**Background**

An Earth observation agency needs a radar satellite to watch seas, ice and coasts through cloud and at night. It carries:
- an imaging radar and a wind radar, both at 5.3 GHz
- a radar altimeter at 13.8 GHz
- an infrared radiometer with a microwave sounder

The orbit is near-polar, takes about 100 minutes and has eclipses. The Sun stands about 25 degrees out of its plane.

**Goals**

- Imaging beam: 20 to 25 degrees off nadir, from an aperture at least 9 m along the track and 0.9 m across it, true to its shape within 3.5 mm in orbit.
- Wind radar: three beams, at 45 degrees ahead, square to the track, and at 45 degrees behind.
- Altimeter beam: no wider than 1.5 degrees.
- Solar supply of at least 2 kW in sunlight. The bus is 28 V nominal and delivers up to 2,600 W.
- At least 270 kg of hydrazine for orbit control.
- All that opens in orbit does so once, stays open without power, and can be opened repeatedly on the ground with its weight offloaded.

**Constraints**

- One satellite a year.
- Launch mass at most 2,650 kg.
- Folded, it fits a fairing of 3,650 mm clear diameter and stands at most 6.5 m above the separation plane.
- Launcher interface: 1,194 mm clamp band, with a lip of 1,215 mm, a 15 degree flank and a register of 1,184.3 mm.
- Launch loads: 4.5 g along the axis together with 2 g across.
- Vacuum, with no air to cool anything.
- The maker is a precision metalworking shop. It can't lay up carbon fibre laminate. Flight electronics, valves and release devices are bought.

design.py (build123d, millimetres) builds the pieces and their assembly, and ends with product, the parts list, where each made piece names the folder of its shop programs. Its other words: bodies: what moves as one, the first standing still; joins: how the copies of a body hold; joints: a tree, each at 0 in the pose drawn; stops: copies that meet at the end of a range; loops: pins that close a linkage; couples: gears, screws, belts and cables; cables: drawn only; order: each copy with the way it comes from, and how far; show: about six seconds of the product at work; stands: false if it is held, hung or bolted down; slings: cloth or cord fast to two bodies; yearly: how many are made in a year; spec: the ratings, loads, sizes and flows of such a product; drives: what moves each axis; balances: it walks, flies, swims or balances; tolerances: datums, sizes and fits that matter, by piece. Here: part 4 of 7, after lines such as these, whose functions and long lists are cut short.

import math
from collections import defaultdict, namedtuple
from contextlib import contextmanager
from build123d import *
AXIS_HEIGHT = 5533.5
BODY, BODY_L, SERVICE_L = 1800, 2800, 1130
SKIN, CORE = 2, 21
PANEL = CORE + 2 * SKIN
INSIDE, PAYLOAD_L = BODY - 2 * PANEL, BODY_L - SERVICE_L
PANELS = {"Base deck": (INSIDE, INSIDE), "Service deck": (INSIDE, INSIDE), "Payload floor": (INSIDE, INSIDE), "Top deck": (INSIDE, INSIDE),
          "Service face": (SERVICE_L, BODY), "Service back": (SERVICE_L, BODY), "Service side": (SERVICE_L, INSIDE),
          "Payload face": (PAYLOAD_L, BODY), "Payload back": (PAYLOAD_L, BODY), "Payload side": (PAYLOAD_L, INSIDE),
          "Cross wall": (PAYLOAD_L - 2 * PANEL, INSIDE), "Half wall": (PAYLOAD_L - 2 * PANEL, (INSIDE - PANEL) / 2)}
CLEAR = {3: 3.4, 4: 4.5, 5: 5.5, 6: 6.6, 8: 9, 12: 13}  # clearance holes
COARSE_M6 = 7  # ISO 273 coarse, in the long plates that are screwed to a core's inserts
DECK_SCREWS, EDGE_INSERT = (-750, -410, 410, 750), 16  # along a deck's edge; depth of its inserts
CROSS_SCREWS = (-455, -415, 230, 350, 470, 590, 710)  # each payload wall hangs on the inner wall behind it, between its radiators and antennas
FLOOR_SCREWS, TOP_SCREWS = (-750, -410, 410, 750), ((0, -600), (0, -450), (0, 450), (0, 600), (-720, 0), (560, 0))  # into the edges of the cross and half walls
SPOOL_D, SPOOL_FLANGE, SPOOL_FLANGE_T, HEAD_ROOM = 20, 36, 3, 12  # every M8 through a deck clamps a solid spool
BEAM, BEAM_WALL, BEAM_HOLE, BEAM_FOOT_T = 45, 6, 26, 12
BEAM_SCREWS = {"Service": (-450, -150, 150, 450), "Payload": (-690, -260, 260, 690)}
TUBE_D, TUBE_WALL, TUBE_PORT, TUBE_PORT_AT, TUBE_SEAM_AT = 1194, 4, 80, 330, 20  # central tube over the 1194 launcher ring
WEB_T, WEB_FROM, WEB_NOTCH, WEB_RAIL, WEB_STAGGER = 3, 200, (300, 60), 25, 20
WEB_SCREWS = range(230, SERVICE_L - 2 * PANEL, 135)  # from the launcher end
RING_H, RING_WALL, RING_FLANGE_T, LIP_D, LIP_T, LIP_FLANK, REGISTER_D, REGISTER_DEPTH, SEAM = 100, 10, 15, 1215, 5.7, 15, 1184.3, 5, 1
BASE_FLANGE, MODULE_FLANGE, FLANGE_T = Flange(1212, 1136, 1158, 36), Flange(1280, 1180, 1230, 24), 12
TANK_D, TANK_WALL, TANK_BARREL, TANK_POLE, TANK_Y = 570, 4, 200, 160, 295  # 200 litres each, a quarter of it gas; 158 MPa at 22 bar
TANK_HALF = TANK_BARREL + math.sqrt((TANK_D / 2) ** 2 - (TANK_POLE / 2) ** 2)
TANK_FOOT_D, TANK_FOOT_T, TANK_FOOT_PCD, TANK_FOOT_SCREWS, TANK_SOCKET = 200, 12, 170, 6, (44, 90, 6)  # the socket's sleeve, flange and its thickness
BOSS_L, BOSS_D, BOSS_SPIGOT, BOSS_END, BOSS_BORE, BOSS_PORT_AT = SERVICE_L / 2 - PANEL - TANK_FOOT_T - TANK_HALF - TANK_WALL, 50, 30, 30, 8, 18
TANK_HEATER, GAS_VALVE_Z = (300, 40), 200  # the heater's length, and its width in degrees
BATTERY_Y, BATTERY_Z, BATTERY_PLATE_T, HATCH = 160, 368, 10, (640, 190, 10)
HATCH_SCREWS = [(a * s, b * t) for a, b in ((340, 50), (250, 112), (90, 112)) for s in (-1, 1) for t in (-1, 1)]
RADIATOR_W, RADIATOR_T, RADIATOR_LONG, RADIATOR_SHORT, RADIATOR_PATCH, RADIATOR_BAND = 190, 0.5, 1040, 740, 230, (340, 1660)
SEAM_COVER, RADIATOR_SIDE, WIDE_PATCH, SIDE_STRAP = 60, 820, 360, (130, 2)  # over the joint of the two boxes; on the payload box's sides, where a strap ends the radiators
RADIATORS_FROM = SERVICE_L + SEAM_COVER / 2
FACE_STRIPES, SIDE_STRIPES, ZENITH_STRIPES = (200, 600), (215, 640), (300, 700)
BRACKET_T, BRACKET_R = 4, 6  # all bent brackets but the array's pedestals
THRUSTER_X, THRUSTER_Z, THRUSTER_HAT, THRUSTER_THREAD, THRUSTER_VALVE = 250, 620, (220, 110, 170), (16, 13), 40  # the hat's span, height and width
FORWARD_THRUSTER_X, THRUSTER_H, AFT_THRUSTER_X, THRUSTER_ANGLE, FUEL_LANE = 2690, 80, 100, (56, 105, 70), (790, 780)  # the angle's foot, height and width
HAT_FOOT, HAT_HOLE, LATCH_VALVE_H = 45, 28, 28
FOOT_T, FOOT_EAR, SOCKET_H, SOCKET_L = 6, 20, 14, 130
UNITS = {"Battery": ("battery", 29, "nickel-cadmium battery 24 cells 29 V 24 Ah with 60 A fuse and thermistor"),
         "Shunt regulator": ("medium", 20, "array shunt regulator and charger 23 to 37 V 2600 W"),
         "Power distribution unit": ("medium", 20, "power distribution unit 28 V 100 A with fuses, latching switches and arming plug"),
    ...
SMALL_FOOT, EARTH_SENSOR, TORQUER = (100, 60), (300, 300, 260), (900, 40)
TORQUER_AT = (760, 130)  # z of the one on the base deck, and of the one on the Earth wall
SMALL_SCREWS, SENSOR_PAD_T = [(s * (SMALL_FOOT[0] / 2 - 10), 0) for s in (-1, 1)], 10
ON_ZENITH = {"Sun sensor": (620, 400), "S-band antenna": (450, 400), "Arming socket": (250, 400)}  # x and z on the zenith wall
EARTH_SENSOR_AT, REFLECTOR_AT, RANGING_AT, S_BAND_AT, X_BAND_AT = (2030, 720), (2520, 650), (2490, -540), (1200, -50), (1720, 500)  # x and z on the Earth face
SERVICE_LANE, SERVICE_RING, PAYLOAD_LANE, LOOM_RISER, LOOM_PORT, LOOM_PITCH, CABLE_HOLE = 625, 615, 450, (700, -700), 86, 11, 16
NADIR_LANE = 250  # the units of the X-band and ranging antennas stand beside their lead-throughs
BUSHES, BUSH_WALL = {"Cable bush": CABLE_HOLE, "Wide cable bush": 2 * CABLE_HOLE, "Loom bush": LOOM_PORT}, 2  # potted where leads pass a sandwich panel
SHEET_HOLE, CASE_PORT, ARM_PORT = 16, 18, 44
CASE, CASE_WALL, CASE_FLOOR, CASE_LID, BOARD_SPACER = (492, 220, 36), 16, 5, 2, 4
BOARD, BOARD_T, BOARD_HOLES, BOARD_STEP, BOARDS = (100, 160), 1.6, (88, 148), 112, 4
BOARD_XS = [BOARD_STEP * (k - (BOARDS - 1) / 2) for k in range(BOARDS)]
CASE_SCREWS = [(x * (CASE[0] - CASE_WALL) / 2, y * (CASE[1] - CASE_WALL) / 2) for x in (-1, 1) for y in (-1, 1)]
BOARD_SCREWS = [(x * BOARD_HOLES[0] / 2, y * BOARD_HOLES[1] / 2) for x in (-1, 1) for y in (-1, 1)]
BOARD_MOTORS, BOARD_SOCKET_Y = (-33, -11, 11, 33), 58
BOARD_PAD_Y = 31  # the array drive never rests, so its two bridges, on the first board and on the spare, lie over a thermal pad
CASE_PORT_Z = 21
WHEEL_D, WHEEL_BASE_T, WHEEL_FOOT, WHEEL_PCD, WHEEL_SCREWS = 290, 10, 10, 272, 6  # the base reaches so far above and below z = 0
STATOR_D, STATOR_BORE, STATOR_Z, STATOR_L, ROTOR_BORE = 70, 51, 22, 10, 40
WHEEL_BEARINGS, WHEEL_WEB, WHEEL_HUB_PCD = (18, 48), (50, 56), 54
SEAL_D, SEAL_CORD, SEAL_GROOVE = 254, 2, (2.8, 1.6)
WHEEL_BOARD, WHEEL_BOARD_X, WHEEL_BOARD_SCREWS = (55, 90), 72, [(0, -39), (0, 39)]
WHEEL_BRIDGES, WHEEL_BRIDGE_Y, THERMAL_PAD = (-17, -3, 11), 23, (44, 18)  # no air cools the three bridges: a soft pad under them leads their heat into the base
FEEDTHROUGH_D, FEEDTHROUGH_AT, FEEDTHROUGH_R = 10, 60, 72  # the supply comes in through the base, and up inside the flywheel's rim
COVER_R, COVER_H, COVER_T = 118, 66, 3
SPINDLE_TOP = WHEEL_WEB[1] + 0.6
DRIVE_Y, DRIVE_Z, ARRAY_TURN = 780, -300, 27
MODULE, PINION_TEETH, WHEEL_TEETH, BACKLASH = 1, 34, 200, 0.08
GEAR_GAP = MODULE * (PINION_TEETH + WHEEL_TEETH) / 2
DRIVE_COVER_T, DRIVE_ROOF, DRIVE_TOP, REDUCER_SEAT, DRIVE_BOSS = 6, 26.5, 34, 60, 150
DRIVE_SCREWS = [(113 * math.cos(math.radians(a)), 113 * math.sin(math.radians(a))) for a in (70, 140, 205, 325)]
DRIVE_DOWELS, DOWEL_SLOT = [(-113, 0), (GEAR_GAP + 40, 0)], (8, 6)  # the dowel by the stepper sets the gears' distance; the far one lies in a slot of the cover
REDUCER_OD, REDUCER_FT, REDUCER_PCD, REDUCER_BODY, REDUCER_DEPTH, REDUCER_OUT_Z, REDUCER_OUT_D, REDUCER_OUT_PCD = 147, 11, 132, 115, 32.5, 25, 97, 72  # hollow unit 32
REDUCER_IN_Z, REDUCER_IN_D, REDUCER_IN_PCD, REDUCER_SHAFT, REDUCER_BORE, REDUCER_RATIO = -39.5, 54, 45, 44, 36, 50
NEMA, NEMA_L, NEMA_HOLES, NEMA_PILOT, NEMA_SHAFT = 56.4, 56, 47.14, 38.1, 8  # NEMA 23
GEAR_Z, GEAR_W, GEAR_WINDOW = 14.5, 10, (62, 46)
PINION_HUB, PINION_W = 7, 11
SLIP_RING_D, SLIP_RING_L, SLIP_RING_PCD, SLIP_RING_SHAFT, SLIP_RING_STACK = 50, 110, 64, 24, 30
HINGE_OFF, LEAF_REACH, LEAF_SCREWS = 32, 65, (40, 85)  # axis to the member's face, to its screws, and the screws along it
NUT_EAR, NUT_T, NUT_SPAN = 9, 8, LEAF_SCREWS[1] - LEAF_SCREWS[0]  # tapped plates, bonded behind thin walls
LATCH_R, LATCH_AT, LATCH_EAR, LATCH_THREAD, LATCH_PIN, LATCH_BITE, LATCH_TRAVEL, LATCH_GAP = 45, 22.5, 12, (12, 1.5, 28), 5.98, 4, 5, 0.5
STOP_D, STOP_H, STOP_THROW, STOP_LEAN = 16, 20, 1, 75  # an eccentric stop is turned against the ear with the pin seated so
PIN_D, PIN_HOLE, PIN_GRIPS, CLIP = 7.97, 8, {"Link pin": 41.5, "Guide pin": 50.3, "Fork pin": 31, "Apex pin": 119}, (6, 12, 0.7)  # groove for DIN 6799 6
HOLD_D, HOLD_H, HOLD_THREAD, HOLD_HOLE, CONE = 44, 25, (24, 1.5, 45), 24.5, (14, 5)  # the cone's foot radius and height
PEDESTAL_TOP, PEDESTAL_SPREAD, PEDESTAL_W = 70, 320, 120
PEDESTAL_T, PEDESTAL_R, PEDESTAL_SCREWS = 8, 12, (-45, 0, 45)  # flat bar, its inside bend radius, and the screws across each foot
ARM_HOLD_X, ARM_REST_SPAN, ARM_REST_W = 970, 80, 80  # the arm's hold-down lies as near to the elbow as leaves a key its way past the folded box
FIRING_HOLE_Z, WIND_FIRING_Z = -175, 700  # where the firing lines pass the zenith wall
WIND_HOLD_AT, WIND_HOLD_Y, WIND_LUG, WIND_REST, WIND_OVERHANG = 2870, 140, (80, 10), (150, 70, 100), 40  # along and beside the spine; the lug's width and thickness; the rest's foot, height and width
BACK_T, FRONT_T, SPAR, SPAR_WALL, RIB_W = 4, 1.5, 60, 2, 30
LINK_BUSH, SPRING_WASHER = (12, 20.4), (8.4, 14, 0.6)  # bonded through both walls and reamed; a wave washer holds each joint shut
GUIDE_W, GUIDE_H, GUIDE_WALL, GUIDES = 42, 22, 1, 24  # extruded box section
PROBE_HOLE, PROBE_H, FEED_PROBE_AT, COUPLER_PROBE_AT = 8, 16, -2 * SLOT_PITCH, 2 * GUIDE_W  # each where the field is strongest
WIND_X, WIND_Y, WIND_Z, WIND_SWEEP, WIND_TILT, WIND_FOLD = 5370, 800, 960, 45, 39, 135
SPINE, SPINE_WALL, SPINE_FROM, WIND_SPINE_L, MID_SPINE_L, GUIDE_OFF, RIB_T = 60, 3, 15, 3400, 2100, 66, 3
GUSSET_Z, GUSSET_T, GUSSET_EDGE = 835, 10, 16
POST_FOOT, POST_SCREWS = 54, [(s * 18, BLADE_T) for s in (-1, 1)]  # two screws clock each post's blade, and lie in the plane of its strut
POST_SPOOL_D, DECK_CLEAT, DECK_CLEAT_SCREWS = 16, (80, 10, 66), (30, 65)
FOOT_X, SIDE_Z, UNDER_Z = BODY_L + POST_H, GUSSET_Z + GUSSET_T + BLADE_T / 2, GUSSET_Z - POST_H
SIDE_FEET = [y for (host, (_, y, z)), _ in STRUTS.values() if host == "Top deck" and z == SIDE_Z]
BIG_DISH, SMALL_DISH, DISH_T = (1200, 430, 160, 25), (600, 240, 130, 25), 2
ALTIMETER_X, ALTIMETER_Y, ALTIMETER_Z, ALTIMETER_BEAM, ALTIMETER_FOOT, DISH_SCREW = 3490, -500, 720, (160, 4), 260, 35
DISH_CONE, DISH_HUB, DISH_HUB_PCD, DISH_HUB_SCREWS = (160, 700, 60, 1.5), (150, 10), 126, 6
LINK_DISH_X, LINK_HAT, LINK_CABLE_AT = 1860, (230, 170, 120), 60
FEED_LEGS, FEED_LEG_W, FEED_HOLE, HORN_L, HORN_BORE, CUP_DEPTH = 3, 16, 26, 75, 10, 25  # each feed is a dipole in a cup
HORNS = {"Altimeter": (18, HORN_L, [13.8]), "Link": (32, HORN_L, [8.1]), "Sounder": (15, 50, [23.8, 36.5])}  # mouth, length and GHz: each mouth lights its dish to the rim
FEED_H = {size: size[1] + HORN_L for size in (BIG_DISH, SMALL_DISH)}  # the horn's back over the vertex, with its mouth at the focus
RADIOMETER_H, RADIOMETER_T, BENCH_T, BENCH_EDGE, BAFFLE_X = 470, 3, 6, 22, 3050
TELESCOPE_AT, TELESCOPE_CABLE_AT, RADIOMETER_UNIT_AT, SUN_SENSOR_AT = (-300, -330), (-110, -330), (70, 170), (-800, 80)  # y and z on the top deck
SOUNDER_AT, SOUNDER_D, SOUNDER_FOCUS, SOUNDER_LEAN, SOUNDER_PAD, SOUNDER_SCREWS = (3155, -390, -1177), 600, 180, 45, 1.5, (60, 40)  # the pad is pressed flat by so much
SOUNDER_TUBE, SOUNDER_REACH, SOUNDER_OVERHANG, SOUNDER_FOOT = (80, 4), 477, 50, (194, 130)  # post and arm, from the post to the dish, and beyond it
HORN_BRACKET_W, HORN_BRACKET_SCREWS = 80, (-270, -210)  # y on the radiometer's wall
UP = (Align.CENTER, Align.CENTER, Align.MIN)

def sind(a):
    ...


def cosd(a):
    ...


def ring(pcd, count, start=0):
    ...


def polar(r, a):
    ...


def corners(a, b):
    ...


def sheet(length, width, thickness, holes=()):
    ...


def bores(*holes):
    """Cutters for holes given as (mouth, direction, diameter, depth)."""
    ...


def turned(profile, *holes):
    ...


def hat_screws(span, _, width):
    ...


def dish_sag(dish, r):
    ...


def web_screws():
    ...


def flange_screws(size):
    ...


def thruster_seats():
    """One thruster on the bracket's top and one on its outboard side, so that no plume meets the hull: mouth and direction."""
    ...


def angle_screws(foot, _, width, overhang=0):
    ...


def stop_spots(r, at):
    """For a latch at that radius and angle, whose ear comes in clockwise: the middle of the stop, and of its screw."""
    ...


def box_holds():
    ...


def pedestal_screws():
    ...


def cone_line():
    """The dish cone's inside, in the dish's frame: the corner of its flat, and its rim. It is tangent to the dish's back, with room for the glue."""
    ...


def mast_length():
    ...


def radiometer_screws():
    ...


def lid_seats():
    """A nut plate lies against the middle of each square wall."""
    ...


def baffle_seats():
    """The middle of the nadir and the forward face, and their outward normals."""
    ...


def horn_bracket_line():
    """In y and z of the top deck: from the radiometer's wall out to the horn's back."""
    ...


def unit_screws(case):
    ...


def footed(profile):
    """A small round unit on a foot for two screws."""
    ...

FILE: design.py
def make_sun_sensor():
    return footed([(28, FOOT_T), (28, 40), (20, 55), (12, 55), (12, 48), (0, 48)])


def make_latch_valve():
    return footed([(29, FOOT_T), (29, LATCH_VALVE_H), (0, LATCH_VALVE_H)])


def make_fill_valve():
    return turned([(0, -35), (6, -35), (6, -22), (9, -22), (9, 0), (BOSS_BORE / 2 - 0.05, 0), (BOSS_BORE / 2 - 0.05, 6), (0, 6)])


def make_propellant_trap():
    """A trap over the outlet, and four galleries up the wall that reach the liquid wherever a burn settles it; their gauze isn't drawn"""
    r, centre = TANK_D / 2 - 3, TANK_HALF - TANK_BARREL
    with BuildPart() as part:
        add(turned([(BOSS_BORE, 0), (30, 0), (30, 80), (0, 80), (0, 79), (29, 79), (29, 1), (BOSS_BORE, 1)]))
        for turn in range(0, 360, 90):
            with BuildSketch(Plane.XZ.rotated((0, 0, turn))):
                with BuildLine():
                    ends = []
                    for a, z in ((r, 3), (r - 8, 11)):
                        heel = TangentArc((a, centre), (math.sqrt(a * a - (centre - z) ** 2), z), tangent=(0, -1)) @ 1
                        ends.append((Line(heel, (26, z)) @ 1, Line((a, centre), (a, centre + 2 * TANK_BARREL)) @ 1))
                    for a, b in zip(*ends):
                        Line(a, b)
                make_face()
            extrude(amount=12, both=True)
    return part.part


def make_tank_heater():
    length, width = TANK_HEATER
    with BuildPart() as part:
        with BuildSketch(Plane.XZ.rotated((0, 0, -width / 2))):
            with Locations((TANK_D / 2 + TANK_WALL, 0)):
                Rectangle(0.5, length, align=(Align.MIN, Align.CENTER))
        revolve(axis=Axis.Z, revolution_arc=width)
    return part.part


def make_pressure_transducer():
    return turned([(0, -6), (2.95, -6), (2.95, 0), (11, 0), (11, 60), (0, 60)])


def make_gas_valve():
    return footed([(14, FOOT_T), (14, 25), (9, 25), (9, 45), (0, 45)])


def make_arming_socket():
    return footed([(20, FOOT_T), (20, 20), (24, 20), (24, 40), (0, 40)])


def make_probe():
    """Socket above z = 0, pin in the guide below."""
    r = PROBE_HOLE / 2 - 0.05
    return turned([(0, -12), (1.5, -12), (1.5, -GUIDE_WALL), (r, -GUIDE_WALL), (r, 0), (12, 0), (12, 2), (7, 2), (7, PROBE_H), (0, PROBE_H)])


def dipole_at(name):
    """A quarter wave before the cup's floor, and its stem's end."""
    _, length, bands = HORNS[name]
    return CUP_DEPTH - length - round(75 / bands[0], 1)


def make_dipole(name):
    """In its horn's frame: half a wave long, and crossed where there are two bands."""
    _, length, bands = HORNS[name]
    floor, r, at = CUP_DEPTH - length, HORN_BORE / 2 - 0.05, dipole_at(name)
    with BuildPart() as part:
        add(turned([(0, at - 1), (1.5, at - 1), (1.5, floor - 1), (7, floor - 1), (7, floor), (r, floor), (r, 0), (0, 0)]))
        for k, ghz in enumerate(bands):
            with Locations(Location((0, 0, at), 90 * k)):
                Box(round(150 / ghz, 1), 1, 1)
    return part.part


def make_laser_reflector():
    with BuildPart() as part:
        add(sheet(270, 80, FOOT_T, [(s * 122, 0, CLEAR[6]) for s in (-1, 1)]))
        add(turned([(0, 0), (110, 0), (110, 25), (45, 100), (0, 100)], ((0, 0, 100), (0, 0, -1), 40, 3),
                   *[((x * 79, y * 79, 63.5), (-x * 75, -y * 75, -65), 40, 6) for x, y in ring(2, 8)]))  # nine corner cubes
    return part.part


def make_earth_sensor():
    length, width, height = EARTH_SENSOR
    with BuildPart() as part:
        add(sheet(length + 2 * FOOT_EAR, width, FOOT_T, [(x, y, CLEAR[6]) for x, y in corners(length + FOOT_EAR, width - 30)]))
        with BuildSketch(Plane.XY.offset(FOOT_T)):
            Rectangle(length, width)
        extrude(amount=height - FOOT_T, taper=6)
        add(bores(((0, 0, height), (0, 0, -1), 110, 30)), mode=Mode.SUBTRACT)  # germanium window
    return part.part


def make_torquer():
    length, d = TORQUER
    with BuildPart() as part:
        with Locations(Location((0, 0, d), (0, 90, 0))):
            Cylinder(d / 2, length)
        with Locations(*[(s * length / 3, 0) for s in (-1, 1)]):
            Box(30, d, d, align=UP)
            add(sheet(30, 90, FOOT_T, [(0, s * 34, CLEAR[6]) for s in (-1, 1)]))
    return part.part


def make_thruster():
    """Valve below z = 0, catalyst bed and nozzle above."""
    r, thread = THRUSTER_THREAD[0] / 2, THRUSTER_THREAD[1]
    return turned([(0, -THRUSTER_VALVE), (7, -THRUSTER_VALVE), (7, -thread), (r, -thread), (r, 0), (13, 0), (13, 6), (9, 6), (9, 34), (4, 40), (15, 70), (14, 70), (2, 42), (0, 42)])


# ---------------------------------------------------------------- layout: where each copy stands, what holds it, and when it goes in

LIFT = Pos(0, 0, AXIS_HEIGHT)
X, Y, Z = Vector(1, 0, 0), Vector(0, 1, 0), Vector(0, 0, 1)
THRUSTERS, PLACES, BODIES, HOLES, EDGES = defaultdict(list), defaultdict(list), defaultdict(list, craft=[]), defaultdict(set), defaultdict(set)
JOINS, JOINTS, STOPS, LOOPS, COUPLES, DRIVES, SLINGS, CABLES, ORDER = ([] for _ in range(9))
OPEN_STEPS, SEATS, MOTOR_TAILS, PROBES, CUT_OUTS, HOLDS = [ORDER], {}, {}, defaultdict(list), [], defaultdict(lambda: defaultdict(list))


def spot(place, *p):
    return (place * Pos(*p)).position


def way(place, *p):
    return spot(place, *p) - place.position


def frame(at, z, x=None):
    return Location(Plane(at, x_dir=x, z_dir=z))


def listed(v):
    return [round(c, 5) for c in v]


def lifted(p):
    return listed(Vector(p) + Z * AXIS_HEIGHT)


def fit(piece, places, toward, body="craft", travel=80, on=(), how="glue", step=True):
    """Puts copies of a piece in, from that direction, and joins them to the copies `on`."""
    names = []
    for place in places if isinstance(places, list) else [places]:
        PLACES[piece].append(place)
        names.append(f"{piece}-{len(PLACES[piece])}")
    BODIES[body] += names
    JOINS.extend([name, other, how] for name in names for other in ([on] if isinstance(on, str) else on))
    if step:
        together(names, toward, travel)
    return names if isinstance(places, list) else names[0]


def together(names, toward, travel=80):
    """toward: the way that they come from, or several moves from their place outward."""
    way_in = {"path": [listed(move) for move in toward]} if isinstance(toward, list) else {"from": listed(toward.normalized()), "travel": travel}
    OPEN_STEPS[-1].append({"put": list(names), **way_in})


@contextmanager
def group(name, toward, travel=200):
    """What is built aside, and then put in as one."""
    OPEN_STEPS.append([])
    yield
    steps = OPEN_STEPS.pop()
    name = f"{name} {1 + sum(s.get('group', '').rpartition(' ')[0] == name for s in ORDER)}"
    ORDER.append({"group": name, "steps": steps})
    together(["@" + name], toward, travel)


def screws(d, length, seat, spots, z=0, body="craft"):
    return fit(f"Screw M{d}x{length}", [seat * Pos(x, y, z) for x, y in spots], way(seat, 0, 0, 1), body, length + 10)


def bolts(d, length, seat, spots, z, grip, onward=None):
    """Screws with lock nuts, through what is too thin to tap. onward: the nuts' way out of a tube."""
    screws(d, length, seat, spots, z)
    fit(f"Lock nut M{d}", [seat * Pos(x, y, z - grip) * Rot(180, 0, 0) for x, y in spots], [way(seat, 0, 0, -length), onward] if onward else way(seat, 0, 0, -1), travel=length)


def bush(piece, place, wall, body="craft"):
    fit(piece, place, way(place, 0, 0, 1), body, 20, on=wall)


def joint(name, on, moves, at, axis, limits=None, **more):
    JOINTS.append({"name": name, "type": "hinge", "on": on, "moves": moves, "at": lifted(at), "axis": listed(axis), **({"range": limits} if limits else {}), **more})


def freed(*names):
    """The latches of these joints, drawn back."""
    return {f"{name} latch": LATCH_TRAVEL for name in names}


def latched_joint(name, on, moves, at, axis, fold, first=None):
    """first: the joints that are folded before it."""
    first = first or {}
    joint(name, on, moves, at, axis, [0, fold], after=freed(name, *[other for other in first if other != "array drive"]) | first)


def stop(name, at, *between):
    STOPS.append({"joint": name, "at": at, "between": list(between)})


def loop(first, second, at, axis, along=None):
    LOOPS.append({"between": [first, second], "at": lifted(at), "axis": listed(axis), **({"type": "slot", "along": listed(along)} if along else {})})


def bearing(kind, place, toward, outer_body, inner_body, seat=(), travel=20):
    rings = [fit(kind + " outer ring", place, toward, outer_body, on=seat, step=False), fit(kind + " inner ring", place, toward, inner_body, step=False)]
    together(rings, toward, travel)
    return rings


def pin(piece, place, body, sprung=False):
    name = fit(piece, place, way(place, 0, 0, -1), body, PIN_GRIPS[piece] + 10)
    if sprung:
        fit("Spring washer", place * Pos(0, 0, PIN_GRIPS[piece] - SPRING_WASHER[2]), way(place, 0, 0, 1), body, 10)
    fit("Clip", place * Pos(0, 0, PIN_GRIPS[piece] + 0.05 * (not sprung)), way(place, -1, 0, 0), body, 15)
    return name


def hold(name, piece, place, grip, body="craft", onward=None):
    """One half of a hold-down, through what is so thick; z points at the other half. onward: its nut's way out of a tube."""
    copy, off = fit(piece, place, way(place, 0, 0, 1), body, HOLD_THREAD[2] + 5), way(place, 0, 0, grip - HOLD_THREAD[2] - 3)
    fit("Hold-down nut", place * Pos(0, 0, -grip) * Rot(180, 0, 0), [off, onward] if onward else off, body, HOLD_THREAD[2] - grip + 3)
    HOLDS[name][piece].append(copy)
    SEATS[copy] = place


class Panel:
    """A sandwich panel; z = 0 is its inner face. It notes the holes and inserts that its kind needs."""

    def __init__(self, kind, place):
        self.kind, self.place, self.out = kind, place, way(place, 0, 0, 1)

    def bond(self):
        first = fit(self.kind + " skin", self.place, self.out)
        self.core = fit(self.kind + " core", self.place * Pos(0, 0, SKIN), self.out, on=first)
        self.skins = [first, fit(self.kind + " skin", self.place * Pos(0, 0, SKIN + CORE), self.out, on=self.core)]
        self.steps, self.bonded, self.edge_steps = OPEN_STEPS[-1], len(OPEN_STEPS[-1]), {}

    def local(self, p):
        return [round(c, 3) + 0.0 for c in spot(self.place.inverse(), *p)][:2]

    def hole(self, p, d=CLEAR[6], tapped=False):
        HOLES[self.kind].add((*self.local(p), d, tapped))

    def bush(self, p, piece="Cable bush"):
        self.hole(p, BUSHES[piece] + 2 * BUSH_WALL)
        fit(piece, self.place * Pos(*self.local(p)), self.out, on=self.core)

    def sleeves(self, piece, spots, d=SPOOL_D, outside=True):
        """Potted in from that side; spots are y and z on a deck."""
        for y, z in spots:
            self.hole((0, y, z), d)
        fit(piece, [self.seat_at((0, y, z), outside) * Pos(0, 0, -PANEL) for y, z in spots], self.out if outside else -self.out, on=self.core)

    def edge(self, p, inward):
        """An edge insert: potted with epoxy once the panel is bonded, and pinned in its place meanwhile by a skin of the panel that will cover it."""
        side = tuple(round(c) for c in list(way(self.place.inverse(), *inward))[:2])
        EDGES[self.kind].add((*self.local(p), *side))
        if side not in self.edge_steps:
            self.edge_steps[side] = {"put": [], "from": listed(-inward), "travel": EDGE_INSERT + 10}
            self.steps.insert(self.bonded, self.edge_steps[side])
        self.edge_steps[side]["put"].append(fit("Edge insert", frame(p, inward, self.out.cross(inward)), -inward, on=self.skins, step=False))

    def seat(self, u, v, outside=False, turn=0):
        return self.place * Pos(u, v, PANEL * outside) * Rot(180 * (not outside), 0, 0) * Rot(0, 0, turn)

    def seat_at(self, p, outside=True, turn=0):
        return self.seat(*self.local(p), outside, turn)

    def screw(self, seat, spots, z=FOOT_T, length=16):
        for x, y in spots:
            self.hole(spot(seat, x, y, 0), 6, True)
        screws(6, length, seat, spots, z)

    def mount(self, piece, seat, spots, foot=FOOT_T, lie=Location()):
        name = fit(piece, seat * lie, way(seat, 0, 0, 1))
        self.screw(seat, spots, foot)
        SEATS[name] = seat
        return name

    def unit(self, name, u, v, outside=False, turn=0):
        return self.mount(name, self.seat(u, v, outside, turn), unit_screws(UNITS[name][0]))

    def small(self, piece, p):
        seat = self.seat_at(p, turn=90)
        self.bush(seat.position)
        return self.mount(piece, seat, SMALL_SCREWS)

    def stick(self, piece, spots):
        fit(piece, [self.seat_at(p) for p in spots], self.out, on=self.skins[1])


def deck(kind, x):
    return Panel(kind, frame((x, 0, 0), X, Y))


def wall(kind, x, out):
    return Panel(kind, frame(X * x + out * (INSIDE / 2), out, X))


BASE, SERVICE_DECK, FLOOR, TOP = deck("Base deck", 0), deck("Service deck", SERVICE_L - PANEL), deck("Payload floor", SERVICE_L), deck("Top deck", BODY_L - PANEL)
SERVICE_X, PAYLOAD_X = SERVICE_L / 2, SERVICE_L + PAYLOAD_L / 2
ON_EDGE = Rot(90, 0, 0)  # stands a bent strip on its feet
WIND_ANTENNAS = {1: "fore antenna", -1: "aft antenna"}


def reaction_wheel(panel, seat, name):
    up, body, seat = way(seat, 0, 0, 1), name + " rotor", seat * Pos(0, 0, WHEEL_FOOT)
    at = lambda z: seat * Pos(0, 0, z)
    with group("wheel", up):
        base = fit("Wheel base", seat, up)
        spindle = fit("Wheel spindle", seat, up)
        stator = fit("Wheel motor stator", at(STATOR_Z), up, on=base)
        board = seat * Pos(WHEEL_BOARD_X, 0, WHEEL_BASE_T)
        fit("Board spacer", [board * Pos(*p) for p in WHEEL_BOARD_SCREWS], up)
        fit("Thermal pad", board * Pos(WHEEL_BRIDGES[1], WHEEL_BRIDGE_Y), up, on=base)
        fit("Wheel board", board * Pos(0, 0, BOARD_SPACER), up)
        screws(3, 10, board, WHEEL_BOARD_SCREWS, BOARD_SPACER + BOARD_T)
        outward = way(seat, cosd(FEEDTHROUGH_AT), sind(FEEDTHROUGH_AT), 0)
        fit("Wheel socket", frame(seat.position + outward * WHEEL_D / 2, outward), outward, travel=20, on=base)
        outer, inner = bearing("Bearing", at(WHEEL_BEARINGS[0]), up, body, "craft", travel=60)  # pressed on by its inner ring; the hub then slides over it
        with group("wheel rotor", up):
            hub = fit("Wheel hub", seat, up, body, on=outer)
            rotor = fit("Wheel motor rotor", at(STATOR_Z - 2), -up, body, on=hub)
            bearing("Bearing", at(WHEEL_BEARINGS[1]), up, body, "craft", hub)
            fit("Flywheel", seat, up, body)
            screws(5, 12, seat, ring(WHEEL_HUB_PCD, 4), WHEEL_WEB[1], body)
        JOINS.append([inner, spindle, "press"])  # the upper bearing floats under the wave washer
        fit("Wave washer", at(WHEEL_WEB[1]), up)
        fit("Spindle nut", at(SPINDLE_TOP), up)
        fit("Wheel seal", at(WHEEL_BASE_T - SEAL_GROOVE[1] / 2), up)
        fit("Wheel cover", at(WHEEL_BASE_T), up)
    panel.screw(seat, ring(WHEEL_PCD, WHEEL_SCREWS, 30), WHEEL_BASE_T + COVER_T, 35)
    SEATS[name] = seat
    joint(name, "craft", body, seat.position, up)
    DRIVES.append({"joint": name, "by": [stator, rotor], "rated": 0.25, "peak": 0.25, "speed": 12000, "brake": False})


DRIVE = frame((0, DRIVE_Y, DRIVE_Z), -X, -Z)  # z outward, x toward the stepper
ARM = frame((0, DRIVE_Y, DRIVE_Z), -X, (0, cosd(ARRAY_TURN), -sind(ARRAY_TURN)))  # x toward the side that the arm folds to

def array_drive():
    out, under = -X, DRIVE * Rot(180, 0, 0)
    reducer, motor = DRIVE * Pos(0, 0, REDUCER_SEAT), DRIVE * Pos(GEAR_GAP, 0) * Rot(0, 0, 180 / PINION_TEETH)
    with group("array drive", out):
        housing = fit("Drive housing", DRIVE, out)
        parts = [fit("Reducer housing", reducer, out, step=False), fit("Reducer output", reducer * Rot(0, 0, ARRAY_TURN - 90), out, "arm stub", step=False), fit("Reducer input", reducer, out, "drive gear", step=False)]
        together(parts, out)
        screws(5, 20, reducer, ring(REDUCER_PCD, 12), REDUCER_FT)
        wheel = fit("Drive gear", DRIVE * Pos(0, 0, GEAR_Z), X, "drive gear")
        screws(4, 10, under, ring(REDUCER_IN_PCD, 6), -GEAR_Z, "drive gear")
        fit("Dowel", [DRIVE * Pos(x, y, 1) for x, y in DRIVE_DOWELS], X, on=housing, how="press")
        with group("drive cover", X):
            fit("Drive cover", DRIVE, out)
            stepper = [fit("Array stepper", DRIVE * Pos(GEAR_GAP, 0), X, step=False), fit("Array stepper shaft", motor, X, "drive pinion", step=False)]
            together(stepper, X)
            screws(5, 10, under * Pos(GEAR_GAP, 0), corners(NEMA_HOLES, NEMA_HOLES), 5)
            pinion = fit("Drive pinion", motor * Pos(0, 0, GEAR_Z - 0.5), out, "drive pinion")
            fit("Set screw M4x6", frame(spot(motor, 0, 9.5, GEAR_Z - 0.5 - PINION_HUB / 2), way(motor, 0, 1, 0)), way(motor, 0, 1, 0), "drive pinion", 15)
            slip = [fit("Slip ring", DRIVE, X, step=False), fit("Slip ring rotor", ARM, X, "arm stub", step=False)]
            together(slip, X, 120)
            screws(4, 10, under, ring(SLIP_RING_PCD, 3), 5)
    BASE.screw(DRIVE, DRIVE_SCREWS, DRIVE_TOP, 50)
    BASE.hole(DRIVE.position, 90)
    BASE.hole(motor.position, 90)
    joint("array drive", "craft", "arm stub", DRIVE.position, X)
    joint("drive gear", "craft", "drive gear", DRIVE.position, X)
    joint("drive pinion", "craft", "drive pinion", motor.position, X)
    COUPLES.append({"follows": "drive gear", "drive": "array drive", "ratio": -REDUCER_RATIO, "between": [parts[2], parts[1]], "unit": True})
    COUPLES.append({"follows": "drive pinion", "drive": "drive gear", "ratio": -WHEEL_TEETH / PINION_TEETH, "between": [pinion, wheel]})
    DRIVES.append({"joint": "array drive", "by": stepper, "rated": 76, "peak": 120, "speed": 1, "brake": False})


def drive_electronics(panel, seat):
    up = way(seat, 0, 0, 1)
    with group("drive electronics", up):
        case = fit("Drive case", seat, up)
        for x in BOARD_XS:
            board = seat * Pos(x, 0, CASE_FLOOR + BOARD_SPACER)
            fit("Board spacer", [board * Pos(*p, -BOARD_SPACER) for p in BOARD_SCREWS], up)
            if x in (BOARD_XS[0], BOARD_XS[-1]):
                fit("Thermal pad", board * Pos(BOARD_MOTORS[0], BOARD_PAD_Y, -BOARD_SPACER) * Rot(0, 0, 90), up, on=case)
            fit("Stepper board", board, up)
            screws(3, 10, board, BOARD_SCREWS, BOARD_T)
            for s in (-1, 1):
                bush("Case bush", frame(spot(seat, x, s * CASE[1] / 2, CASE_PORT_Z), way(seat, 0, s, 0)), case)
        fit("Drive case lid", seat * Pos(0, 0, CASE[2]), up)
    panel.screw(seat, CASE_SCREWS, CASE[2] + CASE_LID, 50)
    SEATS["drive electronics"] = seat


def thruster(place, valve):
    THRUSTERS[valve].append(place)
    fit("Thruster", place, way(place, 0, 0, 1))
    fit("Thruster nut", place * Pos(0, 0, -BRACKET_T) * Rot(180, 0, 0), way(place, 0, 0, -1), travel=THRUSTER_VALVE - BRACKET_T)


def thrusters(panel, x):
    """Two clusters, each behind a latch valve. Those at the launcher end have a third thruster, a spare for the burns along the track."""
    for s in (-1, 1):
        seat = frame(panel.seat_at((x, 0, s * THRUSTER_Z)).position, panel.out, Z * s)
        valve = panel.small("Latch valve", seat.position)
        with group("thrusters", panel.out):
            fit("Thruster bracket", seat * ON_EDGE, panel.out)
            for at, out in thruster_seats():
                thruster(frame(spot(seat * ON_EDGE, *at), way(seat * ON_EDGE, *out), way(seat, 0, 1, 0)), valve)
        panel.screw(seat, hat_screws(*THRUSTER_HAT), BRACKET_T)
        if x == THRUSTER_X:
            seat = frame(spot(seat, THRUSTER_HAT[0] / 2, 0, 0) + X * (AFT_THRUSTER_X - x), panel.out, Z * s)
            panel.mount("Thruster angle", seat, angle_screws(*THRUSTER_ANGLE), BRACKET_T, ON_EDGE)
            thruster(frame(spot(seat, 0, 0, THRUSTER_H), Z * s, X), valve)
        else:
            CUT_OUTS.append((*panel.local(seat.position), THRUSTER_HAT[2] + 10, THRUSTER_HAT[0] + 2 * HAT_FOOT + 10))


def firing_hole(panel, p):
    panel.bush(p)
    if p[0] > SERVICE_L:
        CUT_OUTS.append((*panel.local(p), 24, 24))


def pedestals(panel):
    """Those on this wall, under the folded array's bolt catchers."""
    for x, y in box_holds():
        at = spot(STOWED_BOX, x, y, -BACK_T - 2 * HOLD_H)
        if (at.X < SERVICE_L) == panel.kind.startswith("Service"):
            seat = panel.seat_at(at)
            with group("pedestal", Y):
                fit("Pedestal", seat * ON_EDGE, Y)
                hold("shoulder", "Separation nut", frame(at, Y), PEDESTAL_T)
            panel.screw(seat, pedestal_screws(), PEDESTAL_T, 20)
            if at.X > SERVICE_L:
                CUT_OUTS.append((*panel.local(at), PEDESTAL_SPREAD + 2 * HAT_FOOT + 10, PEDESTAL_W + 10))
            if y > 0:
                firing_hole(panel, (at.X, 0, FIRING_HOLE_Z))


def arm_rest(panel):
    """Under the folded upper arm's bolt catcher; the firing line passes the wall behind its nut."""
    seat = panel.seat_at(ARM_NUT.position)
    firing_hole(panel, tuple(spot(ARM_NUT, 0, 0, -HOLD_THREAD[2] - PANEL)))
    with group("arm rest", Y):
        fit("Arm rest", seat * ON_EDGE, Y)
        hold("upper arm", "Separation nut", ARM_NUT, BRACKET_T)
    panel.screw(seat, hat_screws(ARM_REST_SPAN, 0, ARM_REST_W), BRACKET_T)


def wind_rest(panel, s):
    """Under the lug of a folded wind antenna."""
    at = Vector(WIND_X - WIND_HOLD_AT, WIND_Y + WIND_HOLD_Y, s * (WIND_Z + LEAF_REACH - SPINE / 2 - WIND_LUG[1] - 2 * HOLD_H))
    seat = frame((at.X, BODY / 2, at.Z), Y, Z * s)
    panel.mount("Wind rest", seat, angle_screws(*WIND_REST, WIND_OVERHANG), BRACKET_T, ON_EDGE)
    hold(WIND_ANTENNAS[s], "Separation nut", frame(at, Z * s), BRACKET_T)
    firing_hole(panel, (at.X, 0, s * WIND_FIRING_Z))
    CUT_OUTS.append((*panel.local(spot(seat, -WIND_REST[0] / 2, 0, 0)), WIND_REST[2] + 10, WIND_REST[0] + 10))


def feed_horn(name, back):
    up = way(back, 0, 0, 1)
    SEATS[name + " horn"] = back
    fit(name + " dipole", back, -up, on=fit(name + " horn", back, -up))


def reflector(name, place, size, kind):
    """A dish with its feed; z is the way it looks."""
    up, back = way(place, 0, 0, 1), place * Pos(0, 0, FEED_H[size])
    turns, SEATS[name] = [place * Rot(0, 0, 360 * k / FEED_LEGS) for k in range(FEED_LEGS)], place
    if size == BIG_DISH:
        floor = place * Pos(0, 0, cone_line()[0][1])
        with group("dish", up):
            cone = fit("Dish cone", place, up)
            seats = [fit("Dish hub", floor, up, on=cone), fit("Mast collar", place * Pos(0, 0, DISH_T), up, on=fit("Altimeter dish", place, up, on=cone))]
            bush("Sheet bush", floor * Pos(0, 0, mast_length()), fit("Feed mast", floor * Pos(0, 0, mast_length() / 2), up, travel=150, on=seats))
        inside = floor * Pos(0, 0, -DISH_CONE[3] - ALTIMETER_BEAM[1]) * Rot(180, 0, 0)
        fit("Screw M6x16", [inside * Pos(x, y) for x, y in ring(DISH_HUB_PCD, DISH_HUB_SCREWS)], -up, travel=ALTIMETER_BEAM[0] + 20)
        fit("Sheet bush", inside, [up * -20, X * ALTIMETER_BEAM[0]], on="Altimeter beam-1")
    else:
        bush("Sheet bush", place * Pos(0, 0, DISH_T), fit("Small dish", place, up))
        bolts(6, 16, place, corners(2 * DISH_SCREW, 2 * DISH_SCREW), DISH_T, DISH_T + BRACKET_T)
    with group("feed", up, 80):
        feed_horn(name, back)
        for turn in turns:
            fit(kind + " feed leg", turn * ON_EDGE, up)
            screws(5, 10, turn, [(FEED_HOLE, 0)], FEED_H[size] + BRACKET_T)
    for turn in turns:
        bolts(5, 16, turn * Rot(180, 0, 0), [((size[0] - size[3]) / 2, 0)], -dish_sag(size, size[0] / 2 - size[3]), DISH_T + BRACKET_T)


def beams(kind, x, length, feet):
    """Between the decks of a module so long. feet: the pieces at their two ends."""
    for a in (0, 90, 180, 270):
        place = frame((x, 0, 0), X, Y) * Rot(0, 0, a) * Pos(-INSIDE / 2, -INSIDE / 2)
        with group("corner beam", X):
            beam = fit(kind + " beam", place, X)
            for piece, z in zip(feet, (PANEL - length / 2, length / 2 - PANEL - BEAM_FOOT_T)):
                fit(piece, place * Pos(0, 0, z), X * z, on=beam, how="weld")


def beam_bolts():
    return corners(INSIDE - 2 * BEAM_HOLE, INSIDE - 2 * BEAM_HOLE)


def close_with(panel, decks, crossing=None, cleats=()):
    """Screws a wall to the edges of two decks, to the corner beams, to the inner wall or the web's rail behind it, and to the cleats at these points."""
    seat, half = panel.seat(0, 0, True), PANELS[panel.kind][0] / 2 - PANEL / 2
    edges = [(s * half, v, other) for s, other in zip((-1, 1), decks) for v in DECK_SCREWS] + [(u, 0, crossing) for u in CROSS_SCREWS if crossing]
    corner = [(u, s * (INSIDE / 2 - BEAM_HOLE)) for u in BEAM_SCREWS[panel.kind.split()[0]] for s in (-1, 1)]
    rail = [(x - SERVICE_X, 0) for x in WEB_SCREWS if not crossing]
    for u, v, other in edges:
        other.edge(spot(panel.place, u, v, 0), -panel.out)
    for d, length, spots in ((6, 40, [e[:2] for e in edges] + rail), (5, 30, corner), (6, 35, [panel.local(p) for p in cleats])):
        for u, v in spots:
            panel.hole(spot(seat, u, v, 0), CLEAR[d])
        if spots:
            screws(d, length, seat, spots)


def tank(y):
    BASE.hole((0, y, 0), BOSS_SPIGOT + 4)
    with group("tank", X, SERVICE_L):
        halves = []
        for s, piece in ((-1, "Outlet boss"), (1, "Tank boss")):
            pole = frame((SERVICE_X + s * (SERVICE_X - PANEL - TANK_FOOT_T), y, 0), -X * s, Z)
            with group("tank half", X * s, TANK_HALF):
                halves.append(fit("Tank half", frame((SERVICE_X, y, 0), X * s), X * s))
                boss = fit(piece, pole, X * s, on=halves[-1], how="weld")
                if s < 0:
                    fit("Propellant trap", pole * Pos(0, 0, BOSS_L + TANK_WALL), X, travel=TANK_HALF, on=boss, how="weld")
                    fit("Tank foot", pole * Pos(0, 0, -TANK_FOOT_T), -X, on=boss, how="weld")
                    fit("Fill valve", pole * Pos(0, 0, -BOSS_END), -X, on=boss, how="weld")
                    foot = pole * Pos(0, 0, -TANK_FOOT_T - PANEL) * Rot(180, 0, 0)
                else:
                    out = Z * -math.copysign(1, y)
                    place = frame(spot(pole, 0, 0, BOSS_PORT_AT) + out * BOSS_D / 2, out)
                    SEATS[fit("Pressure transducer", place, out, on=boss, how="weld")] = place
        JOINS.append([*halves, "weld"])
        out = Z * math.copysign(1, y)
        place = frame((SERVICE_X, y, 0), X, out)
        SEATS[fit("Tank heater", place, out, on=halves)] = place
    for p in ring(TANK_FOOT_PCD, TANK_FOOT_SCREWS):
        BASE.hole(spot(foot, *p, 0))
    screws(6, 35, foot, ring(TANK_FOOT_PCD, TANK_FOOT_SCREWS))
    seat = BASE.seat(0, math.copysign(GAS_VALVE_Z, y))
    BASE.bush(seat.position)
    BASE.mount("Gas valve", seat, SMALL_SCREWS)


def batteries():
    """They go in last, through the launcher ring."""
    for s in (-1, 1):
        hatch = BASE.place * Pos(0, s * BATTERY_Z)
        with group("batteries", -X, 400):
            fit("Battery plate", hatch * Pos(0, 0, -BATTERY_PLATE_T), X)
            for seat in (hatch * Pos(y, 0) for y in (-BATTERY_Y, BATTERY_Y)):
                SEATS[fit("Battery", seat, X)] = seat
                screws(6, 16, seat, unit_screws("battery"), FOOT_T)
        BASE.screw(hatch * Rot(180, 0, 0), HATCH_SCREWS, BATTERY_PLATE_T, 25)


def service_module():
    BASE.bond()
    BASE.sleeves("Deck spool", flange_screws(BASE_FLANGE))
    BASE.sleeves("Flanged spool", beam_bolts(), outside=False)
    outside, inside = BASE.seat(0, 0), BASE.seat(0, 0, True)
    BASE.mount("Torquer", BASE.seat(0, TORQUER_AT[0], True), corners(2 * TORQUER[0] / 3, 68))
    with group("central tube", X):
        tube = fit("Central tube", inside * Pos(0, 0, FLANGE_T) * Rot(0, 0, TUBE_SEAM_AT), X)
        flanges = [fit("Base flange", inside, -X, on=tube, how="weld"), fit("Tube flange", SERVICE_DECK.seat(0, 0), X, on=tube, how="weld")]
        for out in (Y, Z, -Y, -Z):
            web = frame(X.cross(out) * WEB_RAIL / 2, X.cross(out), X)
            fit("Shear web", web, out, on=[tube, *flanges], how="weld")
            fit("Web rail", web * Pos(0, (INSIDE - WEB_RAIL) / 2, -WEB_RAIL / 2), out)
            screws(6, 16, web, web_screws(), WEB_T)
    fit("Launcher ring", outside, -X)
    screws(8, 55, outside, flange_screws(BASE_FLANGE), RING_FLANGE_T)
    for y in (-TANK_Y, TANK_Y):
        tank(y)
    reaction_wheel(BASE, BASE.seat(-670, 670, True, 195), "x wheel")
    beams("Service", SERVICE_X, SERVICE_L, ["Service beam foot"] * 2)
    screws(8, 40, outside, beam_bolts(), SPOOL_FLANGE_T)
    with group("service deck", X):
        SERVICE_DECK.bond()
        SERVICE_DECK.sleeves("Deck spool", flange_screws(MODULE_FLANGE) + beam_bolts())
        SERVICE_DECK.sleeves("Tank socket", [(-TANK_Y, 0), (TANK_Y, 0)], TANK_SOCKET[0], False)
        SERVICE_DECK.bush((0, *LOOM_RISER), "Loom bush")
        for s in (-1, 1):
            SERVICE_DECK.bush((0, FUEL_LANE[0], s * FUEL_LANE[1]))
    array_drive()
    for out, kind in ((-Y, "face"), (Y, "back"), (Z, "side"), (-Z, "side")):
        panel = wall("Service " + kind, SERVICE_X, out)
        with group("service wall", out, 300):
            panel.bond()
            if out == -Y:
                for name, u, v in (("On-board computer", -170, 450), ("Attitude control unit", 270, 450), ("Transponder", -170, -450), ("Transponder", 300, -450)):
                    panel.unit(name, u, v)
                panel.mount("Torquer", panel.seat(0, TORQUER_AT[1]), corners(2 * TORQUER[0] / 3, 68))
            elif out == Y:
                panel.unit("Shunt regulator", -170, 450)
                panel.unit("Power distribution unit", 270, 450)
                reaction_wheel(panel, panel.seat(270, -450, turn=120), "y wheel")
                for piece, (x, z) in ON_ZENITH.items():
                    panel.small(piece, (x, 0, z))
                pedestals(panel)
                arm_rest(panel)
            elif out == Z:
                panel.unit("Gyro package", 270, 450)
                reaction_wheel(panel, panel.seat(270, -450, turn=120), "z wheel")
            else:
                panel.unit("Firing unit", 270, 450)
                drive_electronics(panel, panel.seat(0, -450))
            if out.Y:
                thrusters(panel, THRUSTER_X)
                lower = FACE_STRIPES if out == -Y else ZENITH_STRIPES
                panel.stick("Long radiator" if out == -Y else "Pierced radiator", [(SERVICE_X, 0, -lower[0])])
                panel.stick("Long radiator", [(SERVICE_X, 0, FACE_STRIPES[0])])
                panel.stick("Short radiator", [(SERVICE_X + (RADIATOR_LONG - RADIATOR_SHORT) / 2, 0, z) for z in (-lower[1], FACE_STRIPES[1])])
            else:
                panel.stick("Long radiator", [(SERVICE_X, s * y, 0) for s in (-1, 1) for y in SIDE_STRIPES])
        close_with(panel, (BASE, SERVICE_DECK))


# The units on the inside of each payload wall, at (u, v) = (-, -), (-, +), (+, -), (+, +)
PAYLOAD_WALLS = [(-Y, "face", ("X-band transmitter", "X-band transmitter", "Ranging unit", "Altimeter microwave unit")),
                 (Y, "back", ("Payload distribution unit", "High-voltage conditioner", "Radar amplifier", "Radar amplifier")),
                 (Z, "side", ("Data handling unit", "Radar control unit", "Altimeter processor", "Circulator switch")),
                 (-Z, "side", ("Imaging processor", "Tape recorder", "Wind processor", "Tape recorder"))]
CROSS_UNITS = ("Intermediate-frequency unit", "Pulse generator", "Calibration unit", "Converter and receiver")
UNIT_SLOTS = corners(740, 2 * PAYLOAD_LANE)


def earth_face(panel):
    on_face = lambda p: (p[0], 0, p[1])
    panel.stick("Radiator band", [(RADIATORS_FROM + RADIATOR_BAND[0] / 2, 0, 0)])
    for s in (-1, 1):
        seat = panel.seat_at((EARTH_SENSOR_AT[0], 0, s * EARTH_SENSOR_AT[1]))
        panel.bush(seat.position)
        panel.mount("Earth sensor", seat, corners(EARTH_SENSOR[0] + FOOT_EAR, EARTH_SENSOR[1] - 30))
        panel.small("X-band antenna", (X_BAND_AT[0], 0, s * X_BAND_AT[1]))
    panel.mount("Laser reflector", panel.seat_at(on_face(REFLECTOR_AT)), [(-122, 0), (122, 0)])
    panel.small("Ranging antenna", on_face(RANGING_AT))
    panel.small("S-band antenna", on_face(S_BAND_AT))
    seat = panel.seat_at((LINK_DISH_X, 0, 0), turn=-90)
    panel.bush(spot(seat, LINK_CABLE_AT, 0, 0))
    panel.mount("Dish bracket", seat, hat_screws(*LINK_HAT), BRACKET_T, ON_EDGE)
    reflector("Link", seat * Pos(0, 0, LINK_HAT[1]), SMALL_DISH, "Small")


def payload_side(panel):
    end = RADIATORS_FROM + RADIATOR_SIDE
    panel.stick("Side radiator", [(end - RADIATOR_SIDE / 2, s * y, 0) for s in (-1, 1) for y in SIDE_STRIPES])
    panel.stick("Radiator patch", [(RADIATORS_FROM + RADIATOR_PATCH / 2, 0, 0), (2500, -545, 0), (2270, 415, 0)])
    panel.stick("Wide radiator patch", [(end - WIDE_PATCH / 2, 0, 0)])
    panel.stick("Side strap", [(end + 20 + SIDE_STRAP[0] / 2, 0, 0)])


def zenith_wall(panel):
    panel.stick("Zenith radiator", [(PAYLOAD_X, 0, 0)])
    thrusters(panel, FORWARD_THRUSTER_X)
    pedestals(panel)
    for s in (-1, 1):
        wind_rest(panel, s)
    CUT_OUTS.extend((u, 0, 16, 16) for u in CROSS_SCREWS)


def inner_wall_screws(panel, spots, inner_walls, outside):
    """Through a deck into the edges of the cross wall and the half walls."""
    seats = [panel.seat_at((0, y, z), outside) for y, z in spots]
    for (y, _), seat in zip(spots, seats):
        panel.hole(seat.position)
        inner_walls[(y > 0) - (y < 0)].edge(seat.position - way(seat, 0, 0, PANEL), way(seat, 0, 0, -1))
    fit("Screw M6x40", seats, way(seats[0], 0, 0, 1), travel=50)


def payload_module():
    inner = {0: Panel("Cross wall", frame((PAYLOAD_X, -PANEL / 2, 0), Y, X)), **{s: Panel("Half wall", frame((PAYLOAD_X, s * (INSIDE + PANEL) / 4, -s * PANEL / 2), Z * s, X)) for s in (-1, 1)}}
    feet = [p for at in FLOOR_SCREWS for p in ((0, at), (at, 0))]
    for y, z in feet:
        SERVICE_DECK.hole((0, y, z), HEAD_ROOM)
    with group("payload frame", X):
        FLOOR.bond()
        FLOOR.sleeves("Flanged spool", flange_screws(MODULE_FLANGE))
        FLOOR.sleeves("Deck spool", beam_bolts())
        FLOOR.bush((0, *LOOM_RISER), "Loom bush")
        with group("cross wall", X):
            inner[0].bond()
            for s in (-1, 1):
                inner[0].bush((PAYLOAD_X, 0, s * PAYLOAD_LANE), "Loom bush")
            for name, (u, v) in zip(CROSS_UNITS, UNIT_SLOTS):
                inner[0].unit(name, u, v, True)
        for s in (-1, 1):
            FLOOR.bush((0, FUEL_LANE[0], s * FUEL_LANE[1]))
            with group("half wall", X):
                inner[s].bond()
                inner[s].bush((PAYLOAD_X, s * PAYLOAD_LANE, 0), "Loom bush")
        inner_wall_screws(FLOOR, feet, inner, False)
    seat = FLOOR.seat(0, 0, True)
    screws(8, 65, seat, flange_screws(MODULE_FLANGE), SPOOL_FLANGE_T)
    beams("Payload", PAYLOAD_X, PAYLOAD_L, ["Payload beam foot", "Payload beam head"])
    for bolt in (seat * Pos(*p, BEAM_FOOT_T) for p in beam_bolts()):  # in from the open side of its beam
        fit("Screw M8x75", bolt, [X * 85, Vector(0, bolt.position.Y, bolt.position.Z).normalized() * -100, X * PAYLOAD_L])
    with group("top deck", X):
        TOP.bond()
        TOP.bush((0, *LOOM_RISER), "Loom bush")
        TOP.sleeves("Flanged spool", beam_bolts())
        TOP.sleeves("Post spool", [(y + a, s * SIDE_Z) for s in (-1, 1) for y in SIDE_FEET for a, _ in POST_SCREWS], POST_SPOOL_D)
        fit("Deck cleat", [leaf_frame(Vector(BODY_L - PANEL, y, s * INSIDE / 2), Z * -s, -X) for s in (-1, 1) for y in SIDE_FEET], -X, on=TOP.skins[0])
    screws(8, 40, TOP.seat(0, 0, True), beam_bolts(), SPOOL_FLANGE_T)
    inner_wall_screws(TOP, TOP_SCREWS, inner, True)
    cleats = [(BODY_L - PANEL - down, y + a, 0) for y in SIDE_FEET for a, _ in POST_SCREWS for down in DECK_CLEAT_SCREWS]
    for out, kind, names in PAYLOAD_WALLS:  # each is cabled while it stands open beside the frame, on looms long enough for that
        panel = wall("Payload " + kind, PAYLOAD_X, out)
        with group("payload wall", out, 400):
            panel.bond()
            for name, (u, v) in zip(names, UNIT_SLOTS):
                panel.unit(name, u, v * (NADIR_LANE / PAYLOAD_LANE if name in ("X-band transmitter", "Ranging unit") else 1))
            if out == -Y:
                earth_face(panel)
            elif out == Y:
                zenith_wall(panel)
            else:
                payload_side(panel)
        close_with(panel, (FLOOR, TOP), inner[round(out.Y)], cleats if out.Z else ())
        if out.Z:
            panel.stick("Seam cover", [(SERVICE_L, 0, 0)])


def sounder():
    side, wall = SOUNDER_TUBE
    normal, out = Vector(0, -cosd(SOUNDER_LEAN), sind(SOUNDER_LEAN)), Vector(0, -sind(SOUNDER_LEAN), -cosd(SOUNDER_LEAN))
    pad = frame(Vector(SOUNDER_AT) - normal * (DISH_T - SOUNDER_PAD), normal, out)
    foot = TOP.seat_at(spot(pad, -SOUNDER_REACH, 0, side / 2))
    with group("sounder stand", X):
        post = fit("Sounder post", frame(foot.position, X, normal), X, on=fit("Sounder foot", foot, X), how="weld")
        fit("Sounder arm", frame(spot(pad, 0, 0, -side / 2), out, normal), -normal, on=post, how="weld")
    TOP.screw(foot, corners(SOUNDER_FOOT[0] - 40, SOUNDER_FOOT[1] - 40), GUSSET_T, 25)
    fit("Sounder dish", pad, normal, travel=40)
    bolts(6, 16, pad, corners(*SOUNDER_SCREWS), DISH_T, DISH_T + wall, out * 2 * SOUNDER_OVERHANG)

def instruments():
    on_deck = TOP.seat(0, 0, True)
    TOP.bush((0, *TELESCOPE_CABLE_AT))
    TOP.bush((0, *RADIOMETER_UNIT_AT), "Wide cable bush")
    bench = fit("Radiometer bench", on_deck, X)
    bush("Sheet bush", on_deck * Pos(*TELESCOPE_CABLE_AT, BENCH_T), bench)
    telescope = on_deck * Pos(*TELESCOPE_AT, BENCH_T) * Rot(0, 0, 90)
    through = [spot(on_deck.inverse() * telescope, x, y, 0) for x, y in unit_screws("cooler")]
    HOLES["Radiometer bench"] |= {(round(p.X), round(p.Y), COARSE_M6, False) for p in through} | {(*p, COARSE_M6, False) for p in radiometer_screws()} | {(*TELESCOPE_CABLE_AT, SHEET_HOLE, False)}
    TOP.screw(on_deck, radiometer_screws())
    SEATS[fit("Radiometer telescope", telescope, X)] = telescope
    TOP.screw(telescope, unit_screws("cooler"), FOOT_T, 25)
    walls = on_deck * Pos(0, 0, BENCH_T + RADIOMETER_H / 2)
    front = fit("Radiometer front", walls, X, travel=RADIOMETER_H, on=bench)
    rear = fit("Radiometer rear", walls, X, travel=RADIOMETER_H, on=[bench, front])
    back = frame(Vector(SOUNDER_AT) + Z * (2 * SOUNDER_FOCUS + HORNS["Sounder"][1]), Z, Y)
    with group("sounder horn", -Z, 80):
        feed_horn("Sounder", back)
        fit("Horn bracket", on_deck * Pos(0, 0, SOUNDER_AT[0] - BODY_L), Z)
        screws(5, 10, back, ring(2 * FEED_HOLE, FEED_LEGS), BRACKET_T)
    bolts(5, 16, frame((SOUNDER_AT[0], 0, horn_bracket_line()[0][1]), -Z, Y), [(y, s * 25) for y in HORN_BRACKET_SCREWS for s in (-1, 1)], BRACKET_T / 2, BRACKET_T + RADIOMETER_T)
    lid = on_deck * Pos(0, 0, BENCH_T + RADIOMETER_H)
    for seat, side in zip(lid_seats(), (front, front, rear, rear)):
        fit("Nut plate", lid * seat * Pos(0, 0, -NUT_T / 2), X, travel=20, on=side)
    fit("Radiometer lid", lid, X)
    for seat in lid_seats():
        screws(5, 10, lid * seat, ring(NUT_SPAN, 2), RADIOMETER_T)
    for p, n in baffle_seats():
        out = way(on_deck, *n)
        fit("Baffle", frame(spot(on_deck, *(p + n * RADIOMETER_T / 2)) + X * (BAFFLE_X - BODY_L), out), out, on=front)
    sounder()
    TOP.unit("Radiometer electronics", *RADIOMETER_UNIT_AT, True)
    TOP.small("Sun sensor", (0, *SUN_SENSOR_AT))
    foot = SEATS["Altimeter beam"] = TOP.seat(ALTIMETER_Y - cone_line()[0][1] + DISH_CONE[3] + ALTIMETER_BEAM[0] / 2, ALTIMETER_Z, True)
    TOP.bush(foot.position, "Wide cable bush")
    with group("altimeter beam", X):
        fit("Altimeter beam", foot, X, on=fit("Altimeter foot", foot, X), how="weld")
    TOP.screw(foot, corners(ALTIMETER_FOOT - 40, ALTIMETER_FOOT - 40), GUSSET_T, 25)
    reflector("Altimeter", frame((ALTIMETER_X, ALTIMETER_Y, ALTIMETER_Z), -Y, X), BIG_DISH, "Altimeter")


def latch(name, face, toward, gap, body, r=LATCH_R, at=LATCH_AT, lead=1):
    """face: the leaf frame, on the side toward the ear. The ear comes in clockwise, or anticlockwise if lead is -1."""
    place = frame(spot(face, *polar(r, at), 0) + toward * (gap - LATCH_GAP), toward, way(face, *polar(lead, at + 90), 0))
    parts = [fit("Latch", place, -toward, body, step=False), fit("Latch pin", place, -toward, f"{name} latch", step=False)]
    together(parts, -toward, 35)
    joint(f"{name} latch", body, f"{name} latch", place.position, -toward, [0, LATCH_TRAVEL], type="slide", holds_by=parts)


def eccentric_stop(name, face, toward, body, ear, r=LATCH_R, at=LATCH_AT):
    middle, screw = (spot(face, *p, 0) for p in stop_spots(r, at))
    place = frame(middle, toward, screw - middle)
    stop(name, 0, ear, fit("Eccentric stop", place, toward, body, 25))
    screws(6, 30, place, [(STOP_THROW, 0)], STOP_H, body)
